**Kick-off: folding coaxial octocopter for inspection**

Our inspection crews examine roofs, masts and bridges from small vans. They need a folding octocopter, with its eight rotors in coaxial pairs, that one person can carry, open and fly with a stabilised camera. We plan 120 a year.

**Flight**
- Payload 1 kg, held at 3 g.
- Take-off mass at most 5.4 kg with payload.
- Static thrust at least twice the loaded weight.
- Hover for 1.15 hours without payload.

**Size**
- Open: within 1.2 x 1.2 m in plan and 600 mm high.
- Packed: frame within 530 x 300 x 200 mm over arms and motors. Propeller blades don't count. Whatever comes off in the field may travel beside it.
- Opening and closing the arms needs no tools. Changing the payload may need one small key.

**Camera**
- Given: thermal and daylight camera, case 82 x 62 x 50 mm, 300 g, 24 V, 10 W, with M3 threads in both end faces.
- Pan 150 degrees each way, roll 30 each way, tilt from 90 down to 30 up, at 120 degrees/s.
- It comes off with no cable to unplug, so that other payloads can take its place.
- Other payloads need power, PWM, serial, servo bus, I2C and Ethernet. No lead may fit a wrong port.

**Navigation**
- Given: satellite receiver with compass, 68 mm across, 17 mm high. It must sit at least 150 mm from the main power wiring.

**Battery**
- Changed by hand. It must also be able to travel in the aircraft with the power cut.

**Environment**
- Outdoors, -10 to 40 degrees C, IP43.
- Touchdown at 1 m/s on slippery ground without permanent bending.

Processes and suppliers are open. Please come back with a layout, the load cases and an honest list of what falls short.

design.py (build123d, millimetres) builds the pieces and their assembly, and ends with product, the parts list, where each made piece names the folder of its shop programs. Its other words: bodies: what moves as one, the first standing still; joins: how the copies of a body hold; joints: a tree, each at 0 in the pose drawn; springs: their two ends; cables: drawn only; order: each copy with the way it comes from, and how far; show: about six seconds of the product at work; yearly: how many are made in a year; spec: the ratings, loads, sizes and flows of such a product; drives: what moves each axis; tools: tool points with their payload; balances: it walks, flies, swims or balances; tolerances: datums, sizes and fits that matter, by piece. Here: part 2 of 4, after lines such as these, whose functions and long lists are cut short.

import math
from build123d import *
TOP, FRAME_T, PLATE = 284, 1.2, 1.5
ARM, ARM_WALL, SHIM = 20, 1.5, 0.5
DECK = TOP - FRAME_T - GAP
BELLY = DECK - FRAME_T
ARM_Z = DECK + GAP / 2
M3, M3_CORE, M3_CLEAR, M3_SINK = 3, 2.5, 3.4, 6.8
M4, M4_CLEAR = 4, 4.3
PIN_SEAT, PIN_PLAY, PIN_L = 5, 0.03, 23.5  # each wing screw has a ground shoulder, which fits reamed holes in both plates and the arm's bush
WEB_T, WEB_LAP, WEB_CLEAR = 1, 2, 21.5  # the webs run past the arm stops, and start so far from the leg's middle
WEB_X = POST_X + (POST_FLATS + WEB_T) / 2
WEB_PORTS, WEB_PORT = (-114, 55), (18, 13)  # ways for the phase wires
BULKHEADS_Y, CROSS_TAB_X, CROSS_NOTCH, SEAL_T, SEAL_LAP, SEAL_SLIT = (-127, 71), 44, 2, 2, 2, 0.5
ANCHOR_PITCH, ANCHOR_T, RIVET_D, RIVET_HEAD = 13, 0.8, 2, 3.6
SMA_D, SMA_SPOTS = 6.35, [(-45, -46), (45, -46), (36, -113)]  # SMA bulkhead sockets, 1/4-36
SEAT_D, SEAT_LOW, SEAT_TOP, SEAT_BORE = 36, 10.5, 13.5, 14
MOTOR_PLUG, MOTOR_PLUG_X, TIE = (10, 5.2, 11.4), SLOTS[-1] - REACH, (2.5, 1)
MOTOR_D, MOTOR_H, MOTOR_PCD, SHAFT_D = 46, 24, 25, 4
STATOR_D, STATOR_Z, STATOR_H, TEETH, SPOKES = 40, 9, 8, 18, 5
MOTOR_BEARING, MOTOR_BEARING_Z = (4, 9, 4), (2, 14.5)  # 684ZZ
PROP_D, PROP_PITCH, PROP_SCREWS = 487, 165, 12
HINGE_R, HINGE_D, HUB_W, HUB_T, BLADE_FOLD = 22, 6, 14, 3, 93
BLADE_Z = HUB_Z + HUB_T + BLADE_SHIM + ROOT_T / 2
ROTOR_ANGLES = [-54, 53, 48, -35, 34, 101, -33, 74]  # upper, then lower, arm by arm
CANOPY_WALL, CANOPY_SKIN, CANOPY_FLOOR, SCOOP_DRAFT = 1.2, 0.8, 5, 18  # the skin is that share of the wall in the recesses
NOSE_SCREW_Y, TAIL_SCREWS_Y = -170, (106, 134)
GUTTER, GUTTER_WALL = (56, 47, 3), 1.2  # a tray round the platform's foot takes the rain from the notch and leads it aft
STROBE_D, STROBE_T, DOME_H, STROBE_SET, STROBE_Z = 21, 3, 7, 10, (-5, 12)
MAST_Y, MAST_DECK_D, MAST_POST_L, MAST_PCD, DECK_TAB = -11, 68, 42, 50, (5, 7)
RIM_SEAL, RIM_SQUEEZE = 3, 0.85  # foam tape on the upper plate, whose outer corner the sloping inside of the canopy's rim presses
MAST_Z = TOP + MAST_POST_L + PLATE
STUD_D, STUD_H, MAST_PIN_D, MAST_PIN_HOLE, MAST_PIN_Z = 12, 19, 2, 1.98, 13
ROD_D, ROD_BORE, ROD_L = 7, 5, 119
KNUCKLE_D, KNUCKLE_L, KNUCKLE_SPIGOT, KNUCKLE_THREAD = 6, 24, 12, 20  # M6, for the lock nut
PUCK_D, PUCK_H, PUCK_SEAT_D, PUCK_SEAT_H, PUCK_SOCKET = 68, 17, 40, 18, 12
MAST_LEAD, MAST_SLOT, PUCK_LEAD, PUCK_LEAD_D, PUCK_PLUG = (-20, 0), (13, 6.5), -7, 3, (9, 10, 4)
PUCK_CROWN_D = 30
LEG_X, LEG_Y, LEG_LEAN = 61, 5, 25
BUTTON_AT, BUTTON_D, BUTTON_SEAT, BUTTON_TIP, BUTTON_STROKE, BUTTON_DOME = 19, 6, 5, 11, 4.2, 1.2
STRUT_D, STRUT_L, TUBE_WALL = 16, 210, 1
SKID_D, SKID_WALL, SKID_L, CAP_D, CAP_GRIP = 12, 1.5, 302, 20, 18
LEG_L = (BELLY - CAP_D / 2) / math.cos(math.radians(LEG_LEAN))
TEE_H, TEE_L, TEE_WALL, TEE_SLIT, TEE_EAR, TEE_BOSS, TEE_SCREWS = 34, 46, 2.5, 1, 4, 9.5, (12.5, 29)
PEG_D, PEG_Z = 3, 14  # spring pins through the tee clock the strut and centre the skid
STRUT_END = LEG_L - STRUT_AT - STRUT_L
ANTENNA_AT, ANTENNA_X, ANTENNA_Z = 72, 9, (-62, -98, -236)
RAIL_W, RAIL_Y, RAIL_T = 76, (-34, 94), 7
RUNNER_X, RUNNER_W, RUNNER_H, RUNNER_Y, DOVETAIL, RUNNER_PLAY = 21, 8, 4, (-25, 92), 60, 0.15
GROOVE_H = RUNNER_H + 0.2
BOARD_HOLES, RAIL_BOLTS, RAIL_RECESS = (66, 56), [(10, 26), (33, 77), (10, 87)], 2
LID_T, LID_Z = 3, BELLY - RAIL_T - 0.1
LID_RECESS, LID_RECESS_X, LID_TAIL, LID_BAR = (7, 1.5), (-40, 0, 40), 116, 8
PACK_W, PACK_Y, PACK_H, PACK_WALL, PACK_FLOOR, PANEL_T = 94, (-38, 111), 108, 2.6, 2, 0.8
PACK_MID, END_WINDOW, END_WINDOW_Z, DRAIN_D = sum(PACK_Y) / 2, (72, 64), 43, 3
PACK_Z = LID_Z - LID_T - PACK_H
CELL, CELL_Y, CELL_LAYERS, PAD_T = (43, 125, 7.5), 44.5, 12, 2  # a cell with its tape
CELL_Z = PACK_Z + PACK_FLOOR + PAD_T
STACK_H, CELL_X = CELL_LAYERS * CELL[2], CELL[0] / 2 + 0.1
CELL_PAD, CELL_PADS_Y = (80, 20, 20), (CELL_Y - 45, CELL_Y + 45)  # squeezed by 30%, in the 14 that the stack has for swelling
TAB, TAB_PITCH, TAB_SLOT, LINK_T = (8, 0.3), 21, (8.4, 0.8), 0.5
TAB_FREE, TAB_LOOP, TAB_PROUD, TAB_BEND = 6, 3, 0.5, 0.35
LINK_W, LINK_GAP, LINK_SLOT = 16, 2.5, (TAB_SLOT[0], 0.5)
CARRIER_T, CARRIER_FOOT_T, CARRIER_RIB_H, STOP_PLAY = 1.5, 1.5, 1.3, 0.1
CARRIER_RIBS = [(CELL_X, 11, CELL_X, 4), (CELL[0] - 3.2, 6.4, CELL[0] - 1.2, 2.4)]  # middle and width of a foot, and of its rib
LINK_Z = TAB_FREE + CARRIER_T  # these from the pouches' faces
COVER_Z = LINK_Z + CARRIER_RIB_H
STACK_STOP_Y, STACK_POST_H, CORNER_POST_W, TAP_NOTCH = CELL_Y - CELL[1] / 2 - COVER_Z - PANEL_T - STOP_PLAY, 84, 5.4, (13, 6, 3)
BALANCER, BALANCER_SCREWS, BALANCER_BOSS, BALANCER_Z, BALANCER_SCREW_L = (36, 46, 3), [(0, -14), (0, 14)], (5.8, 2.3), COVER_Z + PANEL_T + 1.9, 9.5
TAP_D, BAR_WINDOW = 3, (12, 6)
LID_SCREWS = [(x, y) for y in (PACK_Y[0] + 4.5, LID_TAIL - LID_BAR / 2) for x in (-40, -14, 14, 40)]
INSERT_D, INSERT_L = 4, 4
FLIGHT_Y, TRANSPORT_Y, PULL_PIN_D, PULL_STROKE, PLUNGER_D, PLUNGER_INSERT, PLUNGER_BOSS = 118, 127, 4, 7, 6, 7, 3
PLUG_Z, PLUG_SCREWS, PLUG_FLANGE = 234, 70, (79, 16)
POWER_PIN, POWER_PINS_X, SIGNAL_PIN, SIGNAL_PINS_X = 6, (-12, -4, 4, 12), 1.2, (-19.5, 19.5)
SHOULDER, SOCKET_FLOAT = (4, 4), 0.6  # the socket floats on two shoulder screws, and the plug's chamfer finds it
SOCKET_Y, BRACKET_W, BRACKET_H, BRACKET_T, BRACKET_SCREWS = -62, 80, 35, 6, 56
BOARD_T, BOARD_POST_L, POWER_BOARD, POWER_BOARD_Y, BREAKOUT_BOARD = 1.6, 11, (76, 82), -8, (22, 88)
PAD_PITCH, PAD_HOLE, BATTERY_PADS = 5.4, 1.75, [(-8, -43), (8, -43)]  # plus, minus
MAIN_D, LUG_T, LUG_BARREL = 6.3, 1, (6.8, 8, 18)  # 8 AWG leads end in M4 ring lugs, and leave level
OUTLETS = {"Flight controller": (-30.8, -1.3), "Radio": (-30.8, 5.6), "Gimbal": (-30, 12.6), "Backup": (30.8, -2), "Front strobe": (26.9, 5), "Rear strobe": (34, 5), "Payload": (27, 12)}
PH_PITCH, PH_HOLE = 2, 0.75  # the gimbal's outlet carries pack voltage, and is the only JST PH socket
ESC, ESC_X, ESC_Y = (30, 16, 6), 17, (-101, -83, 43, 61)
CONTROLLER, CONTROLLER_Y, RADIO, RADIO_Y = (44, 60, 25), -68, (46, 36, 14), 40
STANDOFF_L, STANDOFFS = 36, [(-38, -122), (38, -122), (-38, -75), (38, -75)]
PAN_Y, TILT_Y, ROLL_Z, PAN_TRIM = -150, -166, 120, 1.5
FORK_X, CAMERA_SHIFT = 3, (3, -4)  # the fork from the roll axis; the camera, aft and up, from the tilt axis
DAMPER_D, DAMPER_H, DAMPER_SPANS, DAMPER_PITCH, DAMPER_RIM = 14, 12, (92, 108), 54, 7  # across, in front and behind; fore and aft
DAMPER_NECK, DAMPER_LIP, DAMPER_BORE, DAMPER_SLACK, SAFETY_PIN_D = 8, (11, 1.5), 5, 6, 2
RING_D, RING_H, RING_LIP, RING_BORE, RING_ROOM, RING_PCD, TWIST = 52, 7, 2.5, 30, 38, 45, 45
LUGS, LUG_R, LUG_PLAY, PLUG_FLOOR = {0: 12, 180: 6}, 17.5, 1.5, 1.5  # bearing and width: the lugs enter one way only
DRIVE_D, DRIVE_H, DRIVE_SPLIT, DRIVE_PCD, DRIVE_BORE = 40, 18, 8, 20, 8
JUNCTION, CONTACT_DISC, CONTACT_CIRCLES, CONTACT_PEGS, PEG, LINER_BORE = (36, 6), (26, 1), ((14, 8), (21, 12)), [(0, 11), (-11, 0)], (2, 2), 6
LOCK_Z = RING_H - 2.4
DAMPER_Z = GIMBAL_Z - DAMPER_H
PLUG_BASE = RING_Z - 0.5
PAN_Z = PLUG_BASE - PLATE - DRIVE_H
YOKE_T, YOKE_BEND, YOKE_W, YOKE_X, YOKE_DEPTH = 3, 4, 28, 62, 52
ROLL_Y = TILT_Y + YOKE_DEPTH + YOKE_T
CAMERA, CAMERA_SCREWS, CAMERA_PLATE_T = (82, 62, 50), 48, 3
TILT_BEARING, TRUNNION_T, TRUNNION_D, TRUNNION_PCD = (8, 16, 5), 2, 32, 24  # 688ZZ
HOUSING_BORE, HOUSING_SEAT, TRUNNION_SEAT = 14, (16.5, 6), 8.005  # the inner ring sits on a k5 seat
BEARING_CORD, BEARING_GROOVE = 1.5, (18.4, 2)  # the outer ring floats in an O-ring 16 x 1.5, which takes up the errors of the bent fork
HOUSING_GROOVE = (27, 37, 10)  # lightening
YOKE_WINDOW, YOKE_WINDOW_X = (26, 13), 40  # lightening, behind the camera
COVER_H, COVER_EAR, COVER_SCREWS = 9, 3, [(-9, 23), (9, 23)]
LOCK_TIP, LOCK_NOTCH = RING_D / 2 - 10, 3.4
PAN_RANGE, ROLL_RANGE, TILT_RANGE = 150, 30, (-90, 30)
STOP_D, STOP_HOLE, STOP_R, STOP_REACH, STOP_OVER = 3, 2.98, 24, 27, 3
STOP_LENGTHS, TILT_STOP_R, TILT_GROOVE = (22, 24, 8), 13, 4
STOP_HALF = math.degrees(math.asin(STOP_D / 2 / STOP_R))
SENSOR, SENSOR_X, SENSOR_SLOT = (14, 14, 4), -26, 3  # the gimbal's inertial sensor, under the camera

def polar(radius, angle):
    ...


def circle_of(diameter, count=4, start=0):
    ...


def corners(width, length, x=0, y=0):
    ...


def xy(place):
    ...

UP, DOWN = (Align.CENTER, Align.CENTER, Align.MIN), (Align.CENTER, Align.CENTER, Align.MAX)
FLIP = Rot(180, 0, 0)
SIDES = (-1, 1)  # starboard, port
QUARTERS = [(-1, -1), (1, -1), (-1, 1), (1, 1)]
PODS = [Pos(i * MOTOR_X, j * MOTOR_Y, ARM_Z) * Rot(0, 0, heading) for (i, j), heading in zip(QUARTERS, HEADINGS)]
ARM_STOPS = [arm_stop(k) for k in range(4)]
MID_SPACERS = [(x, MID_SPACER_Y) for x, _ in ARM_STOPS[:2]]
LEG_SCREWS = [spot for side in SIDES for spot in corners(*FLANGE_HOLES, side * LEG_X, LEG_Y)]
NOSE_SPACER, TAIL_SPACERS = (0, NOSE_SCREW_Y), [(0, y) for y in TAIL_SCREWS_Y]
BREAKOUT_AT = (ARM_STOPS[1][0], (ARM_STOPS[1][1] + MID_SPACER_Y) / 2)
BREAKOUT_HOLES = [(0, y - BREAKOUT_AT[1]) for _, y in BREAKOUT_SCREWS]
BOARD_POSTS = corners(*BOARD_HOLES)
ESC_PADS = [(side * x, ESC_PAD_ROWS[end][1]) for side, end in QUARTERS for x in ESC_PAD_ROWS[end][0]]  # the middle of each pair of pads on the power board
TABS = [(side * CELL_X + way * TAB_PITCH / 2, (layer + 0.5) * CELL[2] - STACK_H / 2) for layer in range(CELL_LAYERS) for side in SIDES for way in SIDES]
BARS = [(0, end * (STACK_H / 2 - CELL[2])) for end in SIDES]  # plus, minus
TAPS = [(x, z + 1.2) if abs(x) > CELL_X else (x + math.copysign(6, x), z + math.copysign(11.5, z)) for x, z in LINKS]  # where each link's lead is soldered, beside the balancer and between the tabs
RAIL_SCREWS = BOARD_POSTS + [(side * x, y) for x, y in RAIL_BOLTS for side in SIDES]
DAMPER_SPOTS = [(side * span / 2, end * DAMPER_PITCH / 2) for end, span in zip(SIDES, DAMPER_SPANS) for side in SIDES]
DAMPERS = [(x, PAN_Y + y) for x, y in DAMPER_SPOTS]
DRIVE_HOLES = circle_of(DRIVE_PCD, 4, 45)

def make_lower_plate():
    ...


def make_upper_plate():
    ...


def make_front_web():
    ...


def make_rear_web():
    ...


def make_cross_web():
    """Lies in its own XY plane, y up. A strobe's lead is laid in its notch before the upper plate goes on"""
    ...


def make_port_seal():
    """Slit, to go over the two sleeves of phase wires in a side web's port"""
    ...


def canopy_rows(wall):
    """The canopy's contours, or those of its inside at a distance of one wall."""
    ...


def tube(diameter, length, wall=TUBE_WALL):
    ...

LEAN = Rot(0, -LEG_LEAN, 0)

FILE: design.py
def make_tee():
    """The strut rises along z from a slit clamp; the skid runs along y through a closed sleeve."""
    across, height = TEE_SCREWS
    with BuildPart() as tee:
        with BuildSketch(Plane.XZ):
            Polygon((0, 2), (SKID_D / 2 + 2, 2), (STRUT_D / 2 + TEE_WALL, 6), (STRUT_D / 2 + TEE_WALL, TEE_H), (0, TEE_H), align=None)
        revolve(axis=Axis.Z)
        Cylinder(SKID_D / 2 + TEE_WALL, TEE_L, rotation=(90, 0, 0))
        with BuildSketch(Plane.YZ):
            Polygon((-TEE_L / 2 + 2, 5), (TEE_L / 2 - 2, 5), (0, TEE_L / 2 + 3), align=None)  # gussets
            with Locations((0, height)):
                SlotCenterToCenter(2 * across, 8)
        extrude(amount=TEE_EAR, both=True)
        with BuildSketch(Plane.YZ):
            with Locations((-across, height), (across, height)):
                Circle(3.5)
        extrude(amount=-TEE_BOSS)
        with Locations((0, 0, TEE_H)):
            Hole(STRUT_D / 2 + 0.1, TEE_H - STRUT_END + 0.3)
            Box(TEE_SLIT, TEE_L, TEE_H / 2, align=DOWN, mode=Mode.SUBTRACT)
        Cylinder(SKID_D / 2 + 0.15, TEE_L, rotation=(90, 0, 0), mode=Mode.SUBTRACT)
        with Locations(*[Pos(0, 0, z) * Rot(0, 90, 0) for z in (0, PEG_Z)]):
            Hole(PEG_D / 2 + 0.1)
        with Locations(*[Pos(TEE_EAR + 2, side * across, height) * Rot(0, 90, 0) for side in SIDES]):
            CounterBoreHole(1.15, 3, 2)
            Hole(1.55, TEE_EAR + 2)
    return tee.part


def make_skid_cap():
    """The skid's end is at z = 0 and runs toward -z."""
    with BuildPart() as cap:
        with BuildSketch(Plane.XZ) as section:
            Polygon((0, 0), (SKID_D / 2 - 0.1, 0), (SKID_D / 2 - 0.1, -CAP_GRIP), (SKID_D / 2 + 1.3, -CAP_GRIP), (SKID_D / 2 + 1.8, -5), (CAP_D / 2, -5), (CAP_D / 2, 4), (0, 4), align=None)
            fillet(section.vertices().group_by(Axis.X)[-1].sort_by(Axis.Y)[-1], 4)
            fillet(section.vertices().group_by(Axis.X)[-1].sort_by(Axis.Y)[0], 1.5)
        revolve(axis=Axis.Z)
    return cap.part


# ---------------------------------------------------------------- Battery
def dovetail(x, z, width, height):
    flare = height / math.tan(math.radians(DOVETAIL))
    return [(x - width / 2, z), (x + width / 2, z), (x + width / 2 + flare, z + height), (x - width / 2 - flare, z + height)]


def make_battery_rail():
    """Its underside, with the mouths of the two grooves, is z = 0."""
    with BuildPart() as rail:
        with BuildSketch():
            with Locations((0, sum(RAIL_Y) / 2)):
                RectangleRounded(RAIL_W, RAIL_Y[1] - RAIL_Y[0], 2)
            with Locations((0, -2), (0, 54)):
                RectangleRounded(20, 50, 4, mode=Mode.SUBTRACT)
        extrude(amount=RAIL_T)
        with BuildSketch(Plane.XZ):
            for side in SIDES:
                Polygon(*dovetail(side * RUNNER_X, 0, RUNNER_W + 2 * RUNNER_PLAY, GROOVE_H), align=None)
        extrude(amount=RAIL_Y[1] + 1, both=True, mode=Mode.SUBTRACT)
        with Locations(*[Pos(x, y, 0) * FLIP for x, y in RAIL_SCREWS]):
            CounterBoreHole(M3_CLEAR / 2, 3.25, RAIL_RECESS)
    return rail.part


def make_battery_lid():
    """Its top face, under the runners, is z = 0."""
    with BuildPart() as lid:
        with BuildSketch() as plan:
            with Locations((0, (PACK_Y[0] + LID_TAIL) / 2)):
                RectangleRounded(PACK_W, LID_TAIL - PACK_Y[0], 2)
            with Locations((0, FLIGHT_Y)):
                Circle(PLUNGER_INSERT + 0.5)
            fillet([v for v in plan.vertices() if abs(v.X) < 8 and abs(v.Y - LID_TAIL) < 0.01], 3.5)
        extrude(amount=-LID_T)
        with BuildSketch(Plane.XZ.offset(-RUNNER_Y[1])):
            for side in SIDES:
                Polygon(*dovetail(side * RUNNER_X, 0, RUNNER_W, RUNNER_H), align=None)
        extrude(amount=RUNNER_Y[1] - RUNNER_Y[0])
        with BuildSketch():  # the runners' round ends lead into the grooves
            with Locations(*[(side * RUNNER_X, sum(RUNNER_Y) / 2) for side in SIDES]):
                Rectangle(2 * RUNNER_W, RUNNER_Y[1] - RUNNER_Y[0] + 2)
                SlotOverall(RUNNER_Y[1] - RUNNER_Y[0] - 1, RUNNER_W + 6, rotation=90, mode=Mode.SUBTRACT)
        extrude(amount=RUNNER_H, mode=Mode.SUBTRACT)
        with Locations(*[(x, PACK_MID) for x in LID_RECESS_X]):
            Hole(LID_RECESS[0] / 2, LID_RECESS[1])
        with Locations(*LID_SCREWS):
            CounterSinkHole(M3_CLEAR / 2, M3_SINK / 2, counter_sink_angle=90)
        with Locations((0, FLIGHT_Y)):
            Cylinder(PLUNGER_INSERT, PLUNGER_BOSS, align=UP)
            Hole(PLUNGER_INSERT / 2)
    return lid.part


def make_battery_cage():
    """Stands on z = 0, open at the top."""
    middle, length, plug = PACK_MID, PACK_Y[1] - PACK_Y[0], PLUG_Z - PACK_Z
    with BuildPart() as cage:
        with BuildSketch():
            with Locations((0, middle)):
                RectangleRounded(PACK_W, length, 2)
        extrude(amount=PACK_H)
        with Locations((0, middle, PACK_FLOOR)):
            Box(PACK_W - 2 * PACK_WALL, length - 2 * PACK_WALL, PACK_H, align=UP, mode=Mode.SUBTRACT)
        with Locations((0, LID_SCREWS[0][1], PACK_H)):
            Box(PACK_W - 2 * PACK_WALL, LID_BAR, LID_BAR, align=DOWN)  # bars for the lid's inserts; the rear ones lie outside, clear of the cells
        with BuildSketch(Plane.XY.offset(PACK_H)):
            with GridLocations(PACK_W / 2 + LID_BAR, 0, 2, 1), Locations((0, (PACK_Y[1] - PACK_WALL + LID_TAIL) / 2)):
                RectangleRounded(PACK_W / 2 - LID_BAR, LID_TAIL - PACK_Y[1] + PACK_WALL, 2)
        extrude(amount=-LID_BAR)
        with Locations(*[(side * PLUG_SCREWS / 2, PACK_Y[0] + 4, plug + 2) for side in SIDES]):
            Box(9, 8, 13)
        with BuildSketch(Plane.YZ):
            with Locations((middle - 31.5, PACK_H / 2), (middle + 31.5, PACK_H / 2)):
                RectangleRounded(56, PACK_H - 16, 2)
        extrude(amount=PACK_W, both=True, mode=Mode.SUBTRACT)
        with BuildSketch(Plane.XZ.offset(-middle)):
            with Locations((0, END_WINDOW_Z)):
                RectangleRounded(*END_WINDOW, 2)
        extrude(amount=length, both=True, mode=Mode.SUBTRACT)
        for x, width, height in ((CELL_X, CARRIER_RIBS[0][3], STACK_POST_H), (PACK_W / 2 - PACK_WALL - CORNER_POST_W / 2, CORNER_POST_W, PACK_H)):  # the stack's forward stop
            with Locations(*[(side * x, PACK_Y[0], 0) for side in SIDES]):
                Box(width, STACK_STOP_Y - PACK_Y[0], height, align=(Align.CENTER, Align.MIN, Align.MIN))
        with Locations(*[(side * CELL_X, PACK_Y[0], PACK_FLOOR + PAD_T + STACK_H / 2 + TAP_NOTCH[0]) for side in SIDES]):
            Box(LINK_W, 2 * TAP_NOTCH[2], TAP_NOTCH[1], mode=Mode.SUBTRACT)  # for the outer links' leads
        with Locations(*[(side * PLUG_SCREWS / 2, PACK_Y[0] + 8, 0) for side in SIDES]):  # the floor is closed under the cells, and drains ahead of them
            Cylinder(DRAIN_D / 2, PACK_FLOOR, align=UP, mode=Mode.SUBTRACT)
        with Locations((0, PACK_Y[0], plug)):
            Box(50, 12, 11, mode=Mode.SUBTRACT)
        with Locations(*[(x, y, PACK_H) for x, y in LID_SCREWS], *[Pos(side * PLUG_SCREWS / 2, PACK_Y[0], plug) * Rot(90, 0, 0) for side in SIDES]):
            Hole(INSERT_D / 2, INSERT_L + 2)
    return cage.part


def panel(width, length, thickness):
    with BuildPart() as piece:
        with BuildSketch():
            RectangleRounded(width, length, 2)
        extrude(amount=thickness)
    return piece.part


def make_side_panel():
    return panel(CELL[1], PACK_H - 6, PANEL_T)


def make_end_panel():
    return panel(END_WINDOW[0] + 12, END_WINDOW[1] + 10, PANEL_T)


def slotted(width, height, thickness, slots, slot=LINK_SLOT):
    """A plate with a slot for each of these tabs."""
    with BuildPart() as piece:
        with BuildSketch():
            RectangleRounded(width, height, 1)
            with Locations(*slots):
                Rectangle(*slot, mode=Mode.SUBTRACT)
        extrude(amount=thickness)
    return piece.part


def make_tab_carrier():
    """Its feet stand on the pouches' faces, which are z = 0; y is up."""
    boss, pilot = BALANCER_BOSS
    plate, tip = slotted(2 * CELL[0], STACK_H, CARRIER_T, TABS, TAB_SLOT), BALANCER_Z + BALANCER[2] - BALANCER_SCREW_L
    with BuildPart() as carrier:
        with Locations((0, 0, TAB_FREE)):
            add(plate)
        for foot_x, foot, rib_x, rib in CARRIER_RIBS:
            with GridLocations(2 * foot_x, 0, 2, 1):
                Box(foot, STACK_H, CARRIER_FOOT_T, align=UP)
            with GridLocations(2 * rib_x, 0, 2, 1):
                Box(rib, STACK_H, COVER_Z, align=UP)
        with BuildSketch(Plane.XY.offset(BALANCER_Z)):
            with Locations(*BALANCER_SCREWS):
                Circle(boss / 2)
        extrude(amount=tip - 2.2 - BALANCER_Z)
        with Locations(*[(x, y, BALANCER_Z) for x, y in BALANCER_SCREWS]):
            Hole(pilot / 2, BALANCER_Z - tip + 1)
    return carrier.part


def make_link_cover():
    """Lies on the carrier's ribs, over the links and the welded tabs, with a hole for each lead"""
    with BuildPart() as cover:
        with BuildSketch():
            RectangleRounded(2 * CELL[0], STACK_H, 1)
            with Locations(*BALANCER_SCREWS):
                Circle(BALANCER_BOSS[0] / 2 + 0.2, mode=Mode.SUBTRACT)
            with Locations(*TAPS):
                Circle(TAP_D / 2, mode=Mode.SUBTRACT)
            with Locations(*BARS):
                RectangleRounded(*BAR_WINDOW, 1, mode=Mode.SUBTRACT)
        extrude(amount=PANEL_T)
    return cover.part


def make_cell_link():
    return slotted(LINK_W, 4 * CELL[2] - LINK_GAP, LINK_T, [(0, (layer - 1.5) * CELL[2]) for layer in range(4)])


def make_terminal_bar():
    span = 2 * CELL_X - TAB_PITCH
    return slotted(span + LINK_W, 2 * CELL[2] - LINK_GAP, LINK_T, corners(span, CELL[2]))


def make_cell_pad():
    return panel(*CELL_PAD)


def make_floor_pad():
    return panel(2 * CELL[0] - 2, CELL[1] - 4, PAD_T)


def make_end_pad():
    return panel(2 * CELL[0] - 2, STACK_H, PAD_T)  # squeezed by 30%, it keeps the stack on its forward stop


def make_controller_pad():
    return panel(*CONTROLLER[:2], PAD_T)


def board(size, holes, middle=0):
    with BuildPart() as piece:
        with BuildSketch():
            with Locations((0, middle)):
                RectangleRounded(*size, 3)
            with Locations(*holes):
                Circle(1.6, mode=Mode.SUBTRACT)
        extrude(amount=BOARD_T)
    return piece.part


def make_power_board():
    blank = board(POWER_BOARD, BOARD_POSTS, POWER_BOARD_Y)
    with BuildPart() as piece:
        add(blank)
        with Locations(*BATTERY_PADS):
            Hole(M4_CLEAR / 2)
        with Locations(OUTLETS["Gimbal"]), GridLocations(PH_PITCH, 0, 2, 1):
            Hole(PH_HOLE / 2)
        with Locations(*ESC_PADS), GridLocations(PAD_PITCH, 0, 2, 1):
            Hole(PAD_HOLE / 2)
    return piece.part


def make_breakout_board():
    return board(BREAKOUT_BOARD, BREAKOUT_HOLES)


# ---------------------------------------------------------------- Gimbal
def make_gimbal_plate():
    nose = PAN_Y - DAMPER_PITCH / 2 - DAMPER_RIM
    with BuildPart() as plate:
        with BuildSketch() as plan:
            with BuildLine():
                Polyline((-53, -152), (-53, nose), (53, nose), (53, -152))
                ThreePointArc((53, -152), (80, -111), (54, -70))  # 6 clear of the lower blades
                Line((54, -70), (-54, -70))
                ThreePointArc((-54, -70), (-80, -111), (-53, -152))
            make_face()
            fillet(plan.vertices(), DAMPER_RIM)
            with BuildSketch(mode=Mode.SUBTRACT) as windows:
                for side in SIDES:
                    Polygon(*[(side * x, y) for x, y in [(6, -175), (30, -175), (30, -133), (24, -116), (6, -116)][::side]], align=None)
                    Polygon(*[(side * x, y) for x, y in [(16, -104), (36, -104), (44, -98), (60, -94), (48, -83), (36, -84)][::side]], align=None)
                Polygon((0, -100), (28, -76), (-28, -76), align=None)
                fillet(windows.vertices(), 3)
            with Locations((-68, -110), (68, -110)):
                SlotOverall(22, 9, rotation=90, mode=Mode.SUBTRACT)
            with Locations(*STANDOFFS):
                Circle(M3_CLEAR / 2, mode=Mode.SUBTRACT)
            with Locations(*DAMPERS):
                Circle(DAMPER_NECK / 2, mode=Mode.SUBTRACT)
        extrude(amount=PLATE)
    return plate.part


def make_damper_plate():
    """Its origin is on the pan axis."""
    with BuildPart() as plate:
        with BuildSketch():
            Polygon(*DAMPER_SPOTS[:2], *DAMPER_SPOTS[:1:-1], align=None)
            offset(amount=DAMPER_RIM)
            Circle(14, mode=Mode.SUBTRACT)
            with Locations((-38, 0), (38, 0)):
                RectangleRounded(20, 34, 5, mode=Mode.SUBTRACT)
            with Locations(*[(x, y - PAN_Y) for x, y in STANDOFFS[:2]]):
                Circle(3.25, mode=Mode.SUBTRACT)  # ways for the standoffs' screws
            with Locations(*circle_of(RING_PCD, 4, 45)):
                Circle(M3_CLEAR / 2, mode=Mode.SUBTRACT)
            with Locations(*DAMPER_SPOTS):
                Circle(DAMPER_NECK / 2, mode=Mode.SUBTRACT)
        extrude(amount=PLATE)
    return plate.part


def make_gimbal_ring():
    """The plug's lugs pass the notches in the lip, and turn onto it up to the ends of their pockets; a set screw then wedges in the end of the wide lug"""
    with BuildPart() as ring:
        Cylinder(RING_D / 2, RING_H, align=UP)
        with BuildSketch(Plane.XY.offset(RING_LIP)) as room:
            for bearing, width in LUGS.items():
                stop, entry = Rot(0, 0, bearing) * Pos(0, -width / 2), Rot(0, 0, bearing + TWIST) * Pos(0, width / 2 + LUG_PLAY)
                Polygon(xy(stop), xy(stop * Pos(RING_D, 0)), xy(entry * Pos(RING_D, 0)), xy(entry), align=None)
            Circle(RING_ROOM / 2, mode=Mode.INTERSECT)
            Circle(RING_BORE / 2)
            for diameter, radius in ((RING_ROOM, 1.6), (RING_BORE, 2)):
                fillet([v for v in room.vertices() if abs(math.hypot(v.X, v.Y) - diameter / 2) < 0.01 and abs(v.Y) > 0.01], radius)
        extrude(amount=RING_H, mode=Mode.SUBTRACT)
        with BuildSketch():
            Circle(RING_BORE / 2)
            for bearing, width in LUGS.items():
                with Locations(Rot(0, 0, bearing + TWIST) * Pos((LUG_R + 0.5) / 2, 0)):
                    RectangleRounded(LUG_R + 0.5, width + 2 * LUG_PLAY, 2)
        extrude(amount=RING_LIP, mode=Mode.SUBTRACT)
        with Locations(*circle_of(RING_PCD, 4, 45)):
            Hole(M3 / 2)
        with Locations(Pos(RING_D / 2, 0, LOCK_Z) * Rot(0, 90, 0)):
            Hole(M3 / 2, (RING_D - RING_ROOM) / 2 + 1)
    return ring.part


PLUG_H = RING_H + 0.3


def make_gimbal_plug():
    radius = RING_BORE / 2 - 0.05
    with BuildPart() as plug:
        Cylinder(radius, PLUG_H, align=UP)
        with BuildSketch(Plane.XY.offset(RING_LIP + 0.5)) as head:
            Circle(radius)
            for bearing, width in LUGS.items():
                with Locations(Rot(0, 0, bearing) * Pos(LUG_R / 2, 0)):
                    RectangleRounded(LUG_R, width, 1)
            fillet([v for v in head.vertices() if abs(math.hypot(v.X, v.Y) - radius) < 0.01], 1.5)
            with Locations((LOCK_TIP - 0.5 + LOCK_NOTCH / 2, 0)):
                Circle(LOCK_NOTCH / 2, mode=Mode.SUBTRACT)
        extrude(amount=PLUG_H - RING_LIP - 0.5)
        Hole(DRIVE_BORE / 2)
        with Locations(*[(x, y, PLUG_H) for x, y in DRIVE_HOLES]):
            CounterBoreHole(M3_CLEAR / 2, 3.25, PLUG_H - PLUG_FLOOR)
        with Locations(*[(x, y, PLUG_H) for x, y in CONTACT_PEGS]):
            Hole(PEG[0] / 2 + 0.05, PEG[1] + 1)
    return plug.part


PAN_RUN, PAN_DROP = ROLL_Y + DRIVE_H - PAN_Y, PAN_Z - ROLL_Z  # from the pan axis to the inside of the upright, and down to the roll axis

STOP_SEATS = [Pos(0, STOP_R, -YOKE_T), Pos(0, PAN_RUN + YOKE_T, STOP_R - PAN_DROP) * Rot(90, 0, 0)]  # the pan arm carries the dowels of pan and roll
HORN_BEARING = 90 - ROLL_RANGE - STOP_OVER - STOP_HALF
HORN = [polar(DRIVE_D / 2 - 1, HORN_BEARING), (DRIVE_D / 2 - 4, YOKE_W / 2 - 2), (STOP_REACH, YOKE_W / 2 - 2), (STOP_REACH, YOKE_W / 2), polar(STOP_REACH, HORN_BEARING)]  # on the roll arm, each side of its dowel


def yoke_eye():
    """The end of a gimbal arm, for a motor's four screws and its lead."""
    with BuildSketch() as eye:
        Circle(DRIVE_D / 2)
        Circle(DRIVE_BORE / 2, mode=Mode.SUBTRACT)
        with Locations(*DRIVE_HOLES):
            Circle(M3_CLEAR / 2, mode=Mode.SUBTRACT)
    return eye.sketch


def make_pan_stop():
    """Clamped between the plug and the pan motor; the pan arm's dowel meets the sides of its lug."""
    half, eye = 180 - PAN_RANGE - STOP_OVER - STOP_HALF, yoke_eye()
    with BuildPart() as plate:
        with BuildSketch():
            Polygon(*[polar(radius, side * half - 90) for side in SIDES for radius in (DRIVE_D / 2 - 1, DRIVE_D)[::-side]], align=None)
            Circle(STOP_REACH, mode=Mode.INTERSECT)
            add(eye)
        extrude(amount=PLATE)
    return plate.part


def yoke(path, plane, eyes):
    """A bent strip along a path (its middle line, in a plane), with an eye on each of the given faces."""
    eye = yoke_eye()
    with BuildPart() as strip:
        with BuildSketch(plane):
            with BuildLine():
                FilletPolyline(*path, radius=YOKE_BEND + YOKE_T / 2)
            trace(line_width=YOKE_T)
        extrude(amount=YOKE_W / 2, both=True)
        with BuildSketch(*eyes):
            Circle(DRIVE_D / 2 - 2)
        extrude(amount=YOKE_T, mode=Mode.SUBTRACT)
        with BuildSketch(*eyes):
            add(eye)
        extrude(amount=YOKE_T)
    return strip.part


def make_pan_arm():
    """Its origin is on the pan motor's face."""
    back = PAN_RUN + YOKE_T / 2
    blank = yoke([(0, -YOKE_T / 2), (back, -YOKE_T / 2), (back, -PAN_DROP)], Plane.YZ, [Plane.XY.offset(-YOKE_T), Plane((0, PAN_RUN, -PAN_DROP), (1, 0, 0), (0, 1, 0))])
    with BuildPart() as piece:
        add(blank)
        with BuildSketch():
            with Locations(*DRIVE_HOLES):
                SlotCenterToCenter(2 * PAN_TRIM, M3_CLEAR, rotation=90)
        extrude(amount=-YOKE_T, mode=Mode.SUBTRACT)
        with Locations(*STOP_SEATS):
            Cylinder(STOP_HOLE / 2, YOKE_T, align=UP, mode=Mode.SUBTRACT)
    return piece.part


def make_roll_arm():
    """Its origin is on the tilt axis, in the middle of the fork."""
    side, back = YOKE_X + YOKE_T / 2, YOKE_DEPTH + YOKE_T / 2
    blank = yoke([(-side, 0), (-side, back), (side, back), (side, 0)], Plane.XY, [Plane.YZ.offset(-YOKE_X - YOKE_T), Plane((-FORK_X, YOKE_DEPTH, 0), (1, 0, 0), (0, 1, 0)), Plane.YZ.offset(YOKE_X)])
    with BuildPart() as fork:
        add(blank)
        with BuildSketch(Plane.XZ.offset(-YOKE_DEPTH)):
            for side in SIDES:
                Polygon(*[(side * x - FORK_X, y) for x, y in HORN[::side]], align=None)
        extrude(amount=-YOKE_T)
        with Locations(*[Pos(0, y, z) * Rot(0, 90, 0) for z, y in COVER_SCREWS]):
            Hole(M3 / 2)
        with BuildSketch(Plane.XZ.offset(-YOKE_DEPTH)):
            with GridLocations(2 * YOKE_WINDOW_X, 0, 2, 1):
                SlotOverall(*YOKE_WINDOW)
        extrude(amount=-YOKE_T, mode=Mode.SUBTRACT)
    return fork.part


def make_camera_plate():
    with BuildPart() as plate:
        with BuildSketch():
            SlotCenterToCenter(CAMERA_SCREWS - 20, 30)
            Circle(DRIVE_BORE / 2, mode=Mode.SUBTRACT)
            Rectangle(SENSOR_SLOT, DRIVE_D, align=(Align.CENTER, Align.MAX), mode=Mode.SUBTRACT)  # for the sensor's lead
            with Locations(*circle_of(CAMERA_SCREWS, 2)):
                Circle(M3_CLEAR / 2, mode=Mode.SUBTRACT)
        extrude(amount=CAMERA_PLATE_T)
        with Locations(*[(x, y, CAMERA_PLATE_T) for x, y in DRIVE_HOLES]):
            CounterSinkHole(M3_CLEAR / 2, M3_SINK / 2, counter_sink_angle=90)
    return plate.part


HOUSING_L = YOKE_X - CAMERA[0] / 2 - 5
BEARING_Z, TILT_ARC = HOUSING_L - TILT_BEARING[2] / 2, (TILT_RANGE[0] - 1, TILT_RANGE[1] + 1)  # the groove's play gives the rest of the 3 degrees
TRUNNION = [(TRUNNION_D / 2, 0), (TRUNNION_D / 2, TRUNNION_T), (5, TRUNNION_T), (5, 5), (TRUNNION_SEAT / 2, 5), (TRUNNION_SEAT / 2, 10.5), (TRUNNION_SEAT / 2 - 0.5, 11)]


def make_trunnion():
    with BuildPart() as trunnion:
        with BuildSketch(Plane.XZ):
            Polygon((0, 0), *TRUNNION, (0, TRUNNION[-1][1]), align=None)
        revolve(axis=Axis.Z)
        with Locations(*circle_of(TRUNNION_PCD, 2)):
            Hole(M3_CLEAR / 2)
        with Locations((0, TILT_STOP_R)):
            Hole(STOP_HOLE / 2)
    return trunnion.part


def make_bearing_housing():
    """Its face on the roll arm is z = 0."""
    with BuildPart() as housing:
        Cylinder(DRIVE_D / 2, HOUSING_L, align=UP)
        with BuildSketch():
            Circle(HOUSING_GROOVE[1] / 2)
            Circle(HOUSING_GROOVE[0] / 2, mode=Mode.SUBTRACT)
        extrude(amount=HOUSING_GROOVE[2], mode=Mode.SUBTRACT)
        with Locations((0, 0, HOUSING_L)):
            CounterBoreHole(HOUSING_BORE / 2, HOUSING_SEAT[0] / 2, HOUSING_SEAT[1])
        with Locations((0, 0, BEARING_Z)):
            Cylinder(BEARING_GROOVE[0] / 2, BEARING_GROOVE[1], mode=Mode.SUBTRACT)
        with BuildSketch(Plane.XY.offset(HOUSING_L)):
            with BuildLine(mode=Mode.PRIVATE) as swing:
                CenterArc((0, 0), TILT_STOP_R, TILT_ARC[0], TILT_ARC[1] - TILT_ARC[0])
            SlotArc(swing.edge(), TILT_GROOVE)
        extrude(amount=-TILT_GROOVE, mode=Mode.SUBTRACT)
        with Locations(*[Pos(x, y, 0) * FLIP for x, y in DRIVE_HOLES]):
            CounterBoreHole(M3_CORE / 2, M3 / 2, 6.5, 8.5)
    return housing.part


def make_yoke_cover():
    """A cap over the screws and the lead at a gimbal arm's end."""
    with BuildPart() as cover:
        Cylinder(DRIVE_D / 2, COVER_H, align=UP)
        fillet(cover.edges().sort_by(Axis.Z)[-1], 4)
        with BuildSketch():
            with Locations(*[(x, y - 5) for x, y in COVER_SCREWS]):
                SlotCenterToCenter(10, 8, rotation=90)
            with Locations(*COVER_SCREWS):
                Circle(M3_CLEAR / 2, mode=Mode.SUBTRACT)
        extrude(amount=COVER_EAR)
        with BuildPart(mode=Mode.SUBTRACT) as room:
            Cylinder(DRIVE_D / 2 - 1.8, COVER_H - 1.5, align=UP)
            fillet(room.edges().sort_by(Axis.Z)[-1], 2.5)
        with Locations((0, DRIVE_D / 2, 0)):
            Box(5, 6, 4.5, align=UP, mode=Mode.SUBTRACT)
    return cover.part


# ---------------------------------------------------------------- Bought parts
def turned(*profile):
    with BuildPart() as piece:
        with BuildSketch(Plane.XZ):
            Polygon(*profile, align=None)
        revolve(axis=Axis.Z)
    return piece.part


def screw(head, length, key, diameter=M3):
    """A head's profile, from the shank outward and up, on a shank along -z, with a hexagon socket."""
    top, neck = head[-1][1], min(head[0][1], 0)
    blank = turned((0, -length), (diameter / 2 - 0.35, -length), (diameter / 2, 0.35 - length), (diameter / 2, neck), *[p for p in head if p != (diameter / 2, neck)], (0, top))
    with BuildPart() as piece:
        add(blank)
        with BuildSketch(Plane.XY.offset(top)):
            RegularPolygon(key / 2, 6, major_radius=False)
        extrude(amount=-1.1, mode=Mode.SUBTRACT)
    return piece.part


def button_screw(length):
    return screw([(2.85, 0), (2.85, 0.25), (2.4, 0.95), (1.3, 1.65)], length, 2)


def cap_screw(length):
    return screw([(2.75, 0), (2.75, 2.7), (2.5, 3)], length, 2.5)


def sunk_screw(length):
    return screw([(1.5, -1.86), (3.36, 0)], length, 2)


def lug_screw():
    return screw([(3.8, 0), (3.8, 0.3), (3.2, 1.3), (1.6, 2.2)], 10, 2.5, M4)


def shoulder_screw():
    """Its shoulder seats on z = 0."""
    diameter, length = SHOULDER
    return screw([(diameter / 2, 0), (diameter / 2, length), (3.5, length), (3.5, length + 2.5), (3.2, length + 2.8)], 5, 2)


def dowel(diameter, length):
    return turned((0, 0), (diameter / 2 - 0.3, 0), (diameter / 2, 0.3), (diameter / 2, length - 0.3), (diameter / 2 - 0.3, length), (0, length))


def tapping_screw(length):
    return turned((0, -length), (0.3, -length), (1.45, 2.3 - length), (1.45, 0), (2.75, 0), (2.75, 1.4), (1.8, 2.4), (0, 2.4))


def set_screw(diameter, length):
    return turned((0, -length), (diameter / 2 - 0.4, -length), (diameter / 2, 0.4 - length), (diameter / 2, 0), (0, 0))


def ring(bore, outside, width):
    return tube(outside, width, (outside - bore) / 2)


def grommet(length, width, sheet):
    """Lines a round hole or a slot in a sheet that lies on z = 0, with a lip on both faces."""
    with BuildPart() as piece:
        for z, height, grow in ((-0.6, 0.6, 2), (0, sheet, 0), (sheet, 0.6, 2)):
            with BuildSketch(Plane.XY.offset(z)):
                for more, mode in ((grow, Mode.ADD), (-2, Mode.SUBTRACT)):
                    if length > width:
                        SlotOverall(length + more, width + more, mode=mode)
                    else:
                        Circle((width + more) / 2, mode=mode)
            extrude(amount=height)
    return piece.part


def split_grommet():
    """Fills the deck's slot, and grips the puck's lead."""
    blank = grommet(*MAST_SLOT, PLATE)
    with BuildPart() as piece:
        add(blank)
        with BuildSketch():
            SlotOverall(*MAST_SLOT)
            Circle(PUCK_LEAD_D / 2, mode=Mode.SUBTRACT)
        extrude(amount=PLATE)
    return piece.part


def rim_seal():
    """Runs round the inside of the canopy's rim, and ends on both sides of the platform's gutter."""
    rim, above = canopy_rows(CANOPY_WALL * CANOPY_SKIN - RIM_SQUEEZE)[:2]
    _, half, nose, tail, radius = (low + (high - low) * RIM_SEAL / above[0] for low, high in zip(rim, above))
    with BuildPart() as seal:
        with BuildSketch():
            with Locations((0, (nose + tail) / 2)):
                RectangleRounded(2 * half, tail - nose, radius)
                RectangleRounded(2 * (half - RIM_SEAL), tail - nose - 2 * RIM_SEAL, radius - RIM_SEAL, mode=Mode.SUBTRACT)
            with Locations((0, tail)):
                Rectangle(GUTTER[0], 4 * RIM_SEAL, mode=Mode.SUBTRACT)
        extrude(amount=RIM_SEAL)
    return seal.part


def hex_nut(bore, flats, height):
    with BuildPart() as nut:
        with BuildSketch():
            RegularPolygon(flats / 2, 6, major_radius=False)
            Circle(bore / 2, mode=Mode.SUBTRACT)
        extrude(amount=height)
    return nut.part


WING_L, ANCHOR_H, ANCHOR_RELIEF = 30, 5.5, 1.2


def wing_screw():
    with BuildPart() as piece:
        Cylinder((PIN_SEAT - PIN_PLAY) / 2, PIN_L, align=DOWN)
        chamfer(piece.edges().sort_by(Axis.Z)[0], 0.3)
        Cylinder(M4 / 2, WING_L, align=DOWN)
        chamfer(piece.edges().sort_by(Axis.Z)[0], 1)
        Cylinder(4.5, 10, align=UP)
        fillet(piece.edges().sort_by(Axis.Z)[-1], 1.5)
        with BuildSketch(Plane.YZ) as wings:
            Polygon((-3, 8), (3, 8), (10, 9), (10, 16), (4, 15), (0, 12), (-4, 15), (-10, 16), (-10, 9), align=None)
            fillet([v for v in wings.vertices() if abs(v.X) > 9], 2.5)
        extrude(amount=1, both=True)
    return piece.part


def anchor_nut():
    with BuildPart() as nut:
        with BuildSketch():
            SlotCenterToCenter(ANCHOR_PITCH, 6, rotation=90)
            Circle(4.5)
            with Locations((0, -ANCHOR_PITCH / 2), (0, ANCHOR_PITCH / 2)):
                Circle(RIVET_D / 2 + 0.05, mode=Mode.SUBTRACT)
        extrude(amount=-ANCHOR_T)
        Cylinder(3.4, ANCHOR_H, align=DOWN)
        CounterBoreHole(M4 / 2, PIN_SEAT / 2 + 0.15, ANCHOR_RELIEF)
    return nut.part


def rivet():
    grip = FRAME_T + ANCHOR_T
    return turned((0, -grip - 0.8), (1.5, -grip - 0.8), (1.5, -grip), (RIVET_D / 2, -grip), (RIVET_D / 2, (RIVET_D - RIVET_HEAD) / 2 - 0.05), (RIVET_HEAD / 2, -0.05), (0, -0.05))


def motor_base():
    bore, outside, width = MOTOR_BEARING
    with BuildPart() as base:
        Cylinder(SEAT_D / 2, 3, align=UP)
        with PolarLocations(13, 4, 45):
            Cylinder(3.2, 3, align=UP, mode=Mode.SUBTRACT)
        with PolarLocations(MOTOR_PCD / 2, 4):
            Cylinder(2.8, 6, align=UP)
            Cylinder(M3 / 2, 6, align=UP, mode=Mode.SUBTRACT)
        Cylinder(6, MOTOR_BEARING_Z[1] + width, align=UP)
        Hole(outside / 2 - 0.6)
        Cylinder(outside / 2, MOTOR_BEARING_Z[0] + width, align=UP, mode=Mode.SUBTRACT)
        with Locations((0, 0, MOTOR_BEARING_Z[1])):
            Cylinder(outside / 2, width, align=UP, mode=Mode.SUBTRACT)
    return base.part


def motor_stator():
    with BuildPart() as stator:
        with BuildSketch(Plane.XY.offset(STATOR_Z)):
            Circle(STATOR_D / 2)
            Circle(6, mode=Mode.SUBTRACT)
        extrude(amount=STATOR_H)
        with PolarLocations(15.8, TEETH):
            with Locations((0, 0, STATOR_Z + STATOR_H / 2)):
                Box(7, 3.6, STATOR_H + 5)  # the coils
    return stator.part


def motor_bell():
    """Bell, magnet ring, shaft and its clip."""
    shell = turned((0, 0.4), (3.2, 0.4), (3.2, MOTOR_BEARING_Z[0]), (SHAFT_D / 2, MOTOR_BEARING_Z[0]), (SHAFT_D / 2, 18.5), (2.8, 18.5), (2.8, 19), (9, 19), (9, 22), (20.3, 20), (20.3, 8),
                   (MOTOR_D / 2, 8), (MOTOR_D / 2, 20.5), (21.5, 21.5), (9, MOTOR_H), (SHAFT_D / 2, MOTOR_H), (SHAFT_D / 2, MOTOR_H + 6), (0, MOTOR_H + 6))
    with BuildPart() as bell:
        add(shell)
        with BuildSketch(Plane.XY.offset(19.5)):
            Circle(20.2)
            Circle(10, mode=Mode.SUBTRACT)
            with PolarLocations(15, SPOKES):
                Rectangle(14, 3.6, mode=Mode.SUBTRACT)
        extrude(amount=5, mode=Mode.SUBTRACT)
        with Locations(*[(x, y, MOTOR_H) for x, y in circle_of(PROP_SCREWS, 2)]):
            Hole(M3 / 2, 5)
    return bell.part


def case(width, length, height, radius=2, edge=0.8):
    with BuildPart() as piece:
        with BuildSketch():
            RectangleRounded(width, length, radius)
        extrude(amount=height)
        chamfer(piece.edges().group_by(Axis.Z)[-1], edge)
    return piece.part


def flight_controller():
    carrier, cube = case(*CONTROLLER[:2], 9), case(38, 38, CONTROLLER[2], 3, 2)
    with BuildPart() as controller:
        add([carrier, cube])
        with Locations(*[(x, y, 9) for x in (-13, 0, 13) for y in (-25, 25)]):
            Box(10, 4, 8, mode=Mode.SUBTRACT)  # sockets
    return controller.part


def puck():
    radius = PUCK_D / 2
    with BuildPart() as piece:
        with BuildSketch(Plane.XZ):
            with BuildLine():
                Polyline((0, PUCK_H), (0, 0), (radius - 5, 0), (radius, 4), (radius, 10))
                Spline((radius, 10), (radius - 6, 14), (radius / 2, PUCK_H - 0.7), (0, PUCK_H))
            make_face()
            with Locations((radius, 7)):
                Rectangle(0.8, 0.5, mode=Mode.SUBTRACT)  # the seam of its two shells
        revolve(axis=Axis.Z)
        with BuildSketch(Plane.XY.offset(10)):
            with GridLocations(PUCK_D - 9, 0, 2, 1):
                SlotOverall(7, 3)  # windows for its two lamps
        extrude(amount=PUCK_H, mode=Mode.SUBTRACT)
        with BuildSketch(Plane.XY.offset(PUCK_H - 1)):
            Circle(PUCK_CROWN_D / 2)
            Circle(PUCK_CROWN_D / 2 - 0.6, mode=Mode.SUBTRACT)  # the seam round its crown
        extrude(amount=2, mode=Mode.SUBTRACT)
    return piece.part


def strobe_dome():
    with BuildPart() as dome:
        with BuildSketch(Plane.XZ):
            with BuildLine():
                Polyline((0, DOME_H), (0, 0), (STROBE_D / 2, 0))
                ThreePointArc((STROBE_D / 2, 0), (7, DOME_H - 2.4), (0, DOME_H))
            make_face()
        revolve(axis=Axis.Z)
    return dome.part


def sma_socket():
    """Hangs through the lower plate; z = 0 is the belly."""
    with BuildPart() as socket:
        with BuildSketch():
            RegularPolygon(4, 6, major_radius=False)
        extrude(amount=-2)
        with Locations((0, 0, -11)):
            Cylinder(SMA_D / 2, 17, align=UP)
    return socket.part


def antenna():
    """A blade that hangs from a clip on the strut, in the leg socket's frame."""
    top, neck, tip = ANTENNA_Z
    clip = LEAN * Pos(0, 0, -ANTENNA_AT)
    with BuildPart() as piece:
        with Locations((ANTENNA_X, 0, neck)):
            Cylinder(5.5, top - neck, align=UP)
        for z, width, thick in ((neck + 2, 10, 9), (neck - 14, 24, 8), (tip, 25, 6)):
            with BuildSketch(Plane.XY.offset(z)):
                with Locations((ANTENNA_X, 0)):
                    Ellipse(width / 2, thick / 2)
        loft(ruled=True)
        with Locations(clip):
            Cylinder(STRUT_D / 2 + 1.6, 16)
            with Locations((-15, 0, 0)):
                Box(16, 7, 10)
            Cylinder(STRUT_D / 2, 18, mode=Mode.SUBTRACT)
            with Locations((STRUT_D / 2, 0, 0)):
                Box(STRUT_D, STRUT_D - 0.8, 18, mode=Mode.SUBTRACT)
    return piece.part


def connector(steps, screw_hole):
    """The shell of a power connector along +z: each step is width, height, from, to; the widest is its flange."""
    with BuildPart() as piece:
        for width, height, start, end in steps:
            with BuildSketch(Plane.XY.offset(start)):
                RectangleRounded(width, height, height / 3)
            extrude(amount=end - start)
        with Locations(*circle_of(PLUG_SCREWS, 2)):
            Hole(screw_hole / 2)
    return piece.part


def contacts(play):
    with BuildSketch() as pins:
        with Locations(*[(x, 0) for x in POWER_PINS_X]):
            Circle(POWER_PIN / 2 - play)
        with Locations(*[(x, 0) for x in SIGNAL_PINS_X]), GridLocations(2, 3, 4, 3):
            Circle(SIGNAL_PIN / 2 - play)
    return pins.sketch


def battery_plug():
    shell, holes = connector([(48, 10, -5, 0), (*PLUG_FLANGE, 0, 3), (57.6, 12.6, 3, 15)], M3_CLEAR), contacts(0)
    with BuildPart() as plug:
        add(shell)
        chamfer(plug.faces().sort_by(Axis.Z)[-1].edges(), 1)
        with BuildSketch(Plane.XY.offset(15)):
            add(holes)
        extrude(amount=-7, mode=Mode.SUBTRACT)
    return plug.part


def battery_socket():
    flange = SHOULDER[1] - 0.2
    shell, pins, wells = connector([(48, 11.5, -9, 0), (*PLUG_FLANGE, 0, flange), (61, 16, flange, 17)], SHOULDER[0] + 2 * SOCKET_FLOAT), contacts(0.05), contacts(-0.2)
    with BuildPart() as socket:
        add(shell)
        with BuildSketch(Plane.XY.offset(-9)):
            add(wells)
        extrude(amount=1, mode=Mode.SUBTRACT)
        with BuildSketch(Plane.XY.offset(8.5)):
            RectangleRounded(58, 13, 13 / 3)
        extrude(amount=9, mode=Mode.SUBTRACT)
        chamfer(socket.faces().sort_by(Axis.Z)[-1].inner_wires()[0].edges(), 0.8)
        with BuildSketch(Plane.XY.offset(8.5)):
            add(pins)
        extrude(amount=5.5)
    return socket.part


def ring_lug():
    """Lies on z = 0, its barrel toward -y."""
    diameter, start, end = LUG_BARREL
    with BuildPart() as lug:
        with BuildSketch():
            Circle(4.5)
            Rectangle(6, start + 2, align=(Align.CENTER, Align.MAX))
            Circle(M4_CLEAR / 2, mode=Mode.SUBTRACT)
        extrude(amount=LUG_T)
        with BuildSketch(Plane.XZ.offset(start)):
            with Locations((0, diameter / 2 + 0.2)):
                Circle(diameter / 2)
        extrude(amount=end - start)
    return lug.part


def connector_half(length, width, height):
    """One half of an in-line connector, along +x from the face where the two meet."""
    with BuildPart() as half:
        with BuildSketch(Plane.YZ):
            RectangleRounded(width, height, 1.5)
        extrude(amount=length)
    return half.part


def connector_tie():
    """Round the mated connector and a corner of the arm, in the frame of a motor's seat; its head lies inside the tube."""
    (width, thick), inside = TIE, [size + ARM_WALL for size in MOTOR_PLUG[1:]]
    with BuildPart() as tie:
        with BuildSketch(Plane.YZ):
            with Locations(tuple((ARM - size) / 2 for size in inside)):
                RectangleRounded(*[size + 2 * thick for size in inside], 1.5 + thick)
                RectangleRounded(*inside, 1.5, mode=Mode.SUBTRACT)
        extrude(amount=width / 2, both=True)
        with Locations((0, MOTOR_PLUG_AT[1], ARM / 2 - inside[1] - thick / 2)):
            Box(4.4, 4, 3.6, align=DOWN)
    return tie.part


def cell():
    """A pouch with its two tabs toward -y, each with its loop."""
    pouch, reach = case(*CELL), LINK_Z + LINK_T + TAB_PROUD
    path = [(0, 0), (1, 0), (2, TAB_LOOP), (TAB_FREE - 2, TAB_LOOP), (TAB_FREE - 1, 0), (reach, 0)]
    with BuildPart() as piece:
        add(pouch)
        with BuildSketch(*[Plane.YZ.offset(side * TAB_PITCH / 2) for side in SIDES]):
            with BuildLine():
                FilletPolyline(*[(-CELL[1] / 2 - y, CELL[2] / 2 + z) for y, z in path], radius=TAB_BEND)
            trace(line_width=TAB[1])
        extrude(amount=TAB[0] / 2, both=True)
    return piece.part


def balancer():
    blank = case(*BALANCER)
    with BuildPart() as piece:
        add(blank)
        with Locations(*BALANCER_SCREWS):
            Hole(1.6)
    return piece.part


def gimbal_junction():
    """Its flange lies on the damper plate, which is z = 0, under the ring's screws; its spring pins reach down through the plate."""
    with BuildPart() as junction:
        Cylinder(JUNCTION[0] / 2, JUNCTION[1], align=UP)
        chamfer(junction.edges().sort_by(Axis.Z)[-1], 0.8)
        with BuildSketch():
            RectangleRounded(*[RING_PCD * math.sqrt(0.5) + 8] * 2, 4)
            with Locations(*circle_of(RING_PCD, 4, 45)):
                Circle(M3_CLEAR / 2, mode=Mode.SUBTRACT)
        extrude(amount=PLATE)
        with BuildSketch():
            for diameter, count in CONTACT_CIRCLES:
                with PolarLocations(diameter / 2, count):
                    Circle(0.5)
        extrude(amount=PLUG_BASE + PLUG_H + CONTACT_DISC[1] - DAMPER_Z)
    return junction.part


def contact_disc():
    """Lies on the gimbal's plug, clocked by two pegs; the gimbal's lead leaves its underside."""
    with BuildPart() as disc:
        Cylinder(CONTACT_DISC[0] / 2, CONTACT_DISC[1], align=UP)
        with Locations(*CONTACT_PEGS):
            Cylinder(PEG[0] / 2, PEG[1], align=DOWN)
    return disc.part


def split_bush():
    blank = ring(LINER_BORE, DRIVE_BORE - 0.05, CAMERA_PLATE_T)
    with BuildPart() as bush:
        add(blank)
        Box(SENSOR_SLOT, DRIVE_BORE, CAMERA_PLATE_T, align=(Align.CENTER, Align.MAX, Align.MIN), mode=Mode.SUBTRACT)
    return bush.part


def drive_half(height):
    """Stator or rotor of a gimbal motor, its mounting face on z = 0."""
    with BuildPart() as half:
        Cylinder(DRIVE_D / 2, height, align=UP)
        chamfer(half.edges().filter_by(GeomType.CIRCLE), 0.6)
        Hole(DRIVE_BORE / 2)
        with Locations(*DRIVE_HOLES):
            Cylinder(M3 / 2, 6, align=UP, mode=Mode.SUBTRACT)
    return half.part


LENS, LENS_L = (6, -6), 7


def camera():
    """Thermal and daylight camera, looking along -y; its origin is in the middle of its case, and its screws lie about its centre of mass."""
    width, depth, height = CAMERA
    with BuildPart() as piece:
        Box(*CAMERA)
        fillet(piece.edges().filter_by(Axis.X), 7)
        with BuildPart() as turret:
            with Locations((17, -13, height / 2 - 8)):
                Box(44, 38, 29, align=UP)
            fillet(turret.edges().filter_by(Plane.XY).group_by(Axis.Z)[-1] + turret.edges().filter_by(Axis.Z), 12)
        with Locations(Pos(LENS[0], -depth / 2, LENS[1]) * Rot(90, 0, 0)):
            Cylinder(17, LENS_L, align=UP)
        with Locations(Pos(-26, -depth / 2, 6) * Rot(90, 0, 0)):
            Cylinder(9, 3, align=UP)
            with Locations((0, 0, 2)):
                Cylinder(7, 1, align=UP, mode=Mode.SUBTRACT)
        with Locations(*[Pos(side * width / 2, y - CAMERA_SHIFT[0], -CAMERA_SHIFT[1]) * Rot(0, side * 90, 0) for side, pitch in ((-1, CAMERA_SCREWS), (1, TRUNNION_PCD)) for y in (-pitch / 2, pitch / 2)]):
            Hole(M3 / 2, 7)
    return piece.part


def damper():
    """A hollow ball, with a neck and a lip for each plate."""
    (lip, lip_t), neck, bore = DAMPER_LIP, DAMPER_NECK / 2, DAMPER_BORE / 2
    end = [(bore, 1), (bore, -PLATE - lip_t), (lip / 2 - 1, -PLATE - lip_t), (lip / 2, -PLATE), (neck, -PLATE), (neck, 0), (lip / 2, 0)]
    other = [(r, DAMPER_H - z) for r, z in reversed(end)]
    with BuildPart() as ball:
        with BuildSketch(Plane.XZ):
            with BuildLine():
                Polyline(*end)
                ThreePointArc(end[-1], (DAMPER_D / 2, DAMPER_H / 2), other[0])
                Polyline(*other)
                ThreePointArc(other[-1], (DAMPER_D / 2 - 1.2, DAMPER_H / 2), end[0])
            make_face()
        revolve(axis=Axis.Z)
    return ball.part


DAMPER_END = PLATE + DAMPER_LIP[1]


def safety_pin():
    """In the damper's frame; its collar is gripped by the upper neck."""
    top, tip = DAMPER_H + DAMPER_END, -DAMPER_END - DAMPER_SLACK - 3
    return turned((0, tip), (0.6, tip), (SAFETY_PIN_D / 2, tip + 1), (SAFETY_PIN_D / 2, DAMPER_H), (DAMPER_BORE / 2, DAMPER_H), (DAMPER_BORE / 2, top), (5, top), (5, top + 1.2), (0, top + 1.2))


# ---------------------------------------------------------------- Where everything stands
def at(spots, z, turn=Rot(0, 0, 0)):
    return [Pos(x, y, z) * turn for x, y in spots]


def on(places, spots, z=0.0, turn=Rot(0, 0, 0)):
    return [place * spot for place in places for spot in at(spots, z, turn)]


HERE = [(0, 0)]
SEATS = [pod * turn for pod in PODS for turn in (Rot(0, 0, 0), FLIP)]  # upper, then lower, arm by arm
SPINS = [i * j * level for i, j in QUARTERS for level in (1, -1)]  # 1 is anticlockwise, seen from above
AXES = [Pos(*xy(PODS[k // 2]), ARM_Z) * Rot(0, 0, angle) for k, angle in enumerate(ROTOR_ANGLES)]
ROTORS = [axis * FLIP if k % 2 else axis for k, axis in enumerate(AXES)]
HINGES = circle_of(2 * HINGE_R, 2)
MOTOR_PLUG_AT = (MOTOR_PLUG_X, *[ARM / 2 - ARM_WALL - size / 2 for size in MOTOR_PLUG[1:]])
BLADES = [axis * Rot(0, 0, turn) * Pos(HINGE_R, 0, -BLADE_Z if k % 2 else BLADE_Z) for k, axis in enumerate(AXES) for turn in (0, 180)]
SOCKETS = [Pos(side * LEG_X, LEG_Y, BELLY) * Rot(0, 0, 90 - side * 90) for side in SIDES]
LEGS = [socket * LEAN for socket in SOCKETS]
BUTTONS = [leg * Pos(0, 0, -BUTTON_AT) * Rot(-90, 0, 0) for leg in LEGS]
TEES = [leg * Pos(0, 0, -LEG_L) for leg in LEGS]
SKID_ENDS = [tee * Rot(0, 0, turn) * Rot(-90, 0, 0) * Pos(0, 0, SKID_L / 2) for tee in TEES for turn in (0, 180)]
STROBE_TABS = [Pos(0, NOSE_SCREW_Y, BELLY) * Rot(0, 0, 180), Pos(0, TAIL_SCREWS_Y[1], BELLY)]
STROBES = [tab * Pos(0, STROBE_SET + 2, z) * Rot(-90, 0, 0) for tab, z in zip(STROBE_TABS, STROBE_Z)]
MAST_HINGE = Pos(0, MAST_Y, MAST_Z + MAST_PIN_Z)
PUCK_AT = MAST_HINGE * Pos(0, 0, KNUCKLE_L + ROD_L - PUCK_SOCKET)
PUCK_PLUG_AT = Pos(0, MAST_Y, MAST_Z - PLATE - PUCK_PLUG[2] / 2)
CELLS = [Pos(side * CELL_X, CELL_Y, CELL_Z + layer * CELL[2]) for layer in range(CELL_LAYERS) for side in SIDES]
STACK_FACE = Pos(0, CELL_Y - CELL[1] / 2, CELL_Z + STACK_H / 2) * Rot(90, 0, 0)
PLUG, SOCKET = Pos(0, PACK_Y[0], PLUG_Z) * Rot(90, 0, 0), Pos(0, SOCKET_Y, PLUG_Z) * Rot(-90, 0, 0)
PULL_PIN = Pos(0, FLIGHT_Y, LID_Z)
ESCS = [Pos(side * ESC_X, y, DECK) for ys in (ESC_Y[1::-1], ESC_Y[2:]) for side in SIDES for y in ys]  # in the order of the motors
TILT = Pos(FORK_X, TILT_Y, ROLL_Z)
CAMERA_AT = TILT * Pos(0, *CAMERA_SHIFT)
PAN = Pos(0, PAN_Y, PAN_Z)
# each gimbal motor from its stator's face toward its rotor's
DRIVES = [Pos(0, PAN_Y, PAN_Z + DRIVE_H) * FLIP, Pos(0, ROLL_Y + DRIVE_H, ROLL_Z) * Rot(90, 0, 0), TILT * Pos(-YOKE_X, 0, 0) * Rot(0, 90, 0)]
DRIVE_ROTORS = [drive * Pos(0, 0, DRIVE_H) * FLIP for drive in DRIVES]
YOKE_EYES = [DRIVE_ROTORS[0], DRIVES[1], DRIVE_ROTORS[1], DRIVES[2]]  # two in the pan arm, two in the roll arm
HOUSING = TILT * Pos(YOKE_X, 0, 0) * Rot(0, -90, 0)
TRUNNION_AT = TILT * Pos(CAMERA[0] / 2, 0, 0) * Rot(0, 90, 0) * Rot(0, 0, 90)
CAMERA_PLATE = DRIVES[2] * Pos(0, 0, DRIVE_H) * Rot(0, 0, 90)
COVERS = [TILT * Rot(0, side * 90, 0) * Pos(0, 0, YOKE_X + YOKE_T) for side in SIDES]
LENS_AT = CAMERA_AT * Pos(LENS[0], -CAMERA[1] / 2 - LENS_L, LENS[1]) * Rot(90, 0, 0)
BREAKOUT = Pos(*BREAKOUT_AT, BELLY - CANOPY_FLOOR) * Rot(0, 180, 0)
PORT_SEAL_X = WEB_X - (WEB_T + SEAL_T) / 2
PLAIN_TOP_SCREWS = [*ARM_STOPS[:2], *MID_SPACERS, *LEG_SCREWS]
PLAIN_BELLY_SCREWS = [ARM_STOPS[0], *ARM_STOPS[2:], MID_SPACERS[0], TAIL_SPACERS[0]]


def copies(piece, places):
    return [place * piece for place in places]


if __name__ == "__main__":
    m3x6, m3x8, m3x10, m3x12, m3x14 = (button_screw(length) for length in (6, 8, 10, 12, 14))
    sunk, wing, insert = sunk_screw(8), wing_screw(), turned((M3 / 2, 0), (M3 / 2, -INSERT_L), (INSERT_D / 2, -INSERT_L), (INSERT_D / 2, 0))
    webs = [Location(Plane.YZ) * Pos(0, ARM_Z, side * WEB_X - WEB_T / 2) for side in SIDES]
    assembly = Compound(children=[
        Pos(0, 0, BELLY) * make_lower_plate(),  # Lower plate-1
        Pos(0, 0, TOP - FRAME_T) * make_upper_plate(),  # Upper plate-1

        *copies(make_front_web(), webs),  # Front web
        *copies(make_rear_web(), webs),  # Rear web
        *copies(make_cross_web(), [Pos(0, y + WEB_T / 2, ARM_Z) * Rot(90, 0, 0) for y in BULKHEADS_Y]),  # Cross web
        *copies(make_port_seal(), [Location(Plane.YZ) * Pos(y, ARM_Z, side * PORT_SEAL_X - SEAL_T / 2) for y in WEB_PORTS for side in SIDES]),  # Port seal
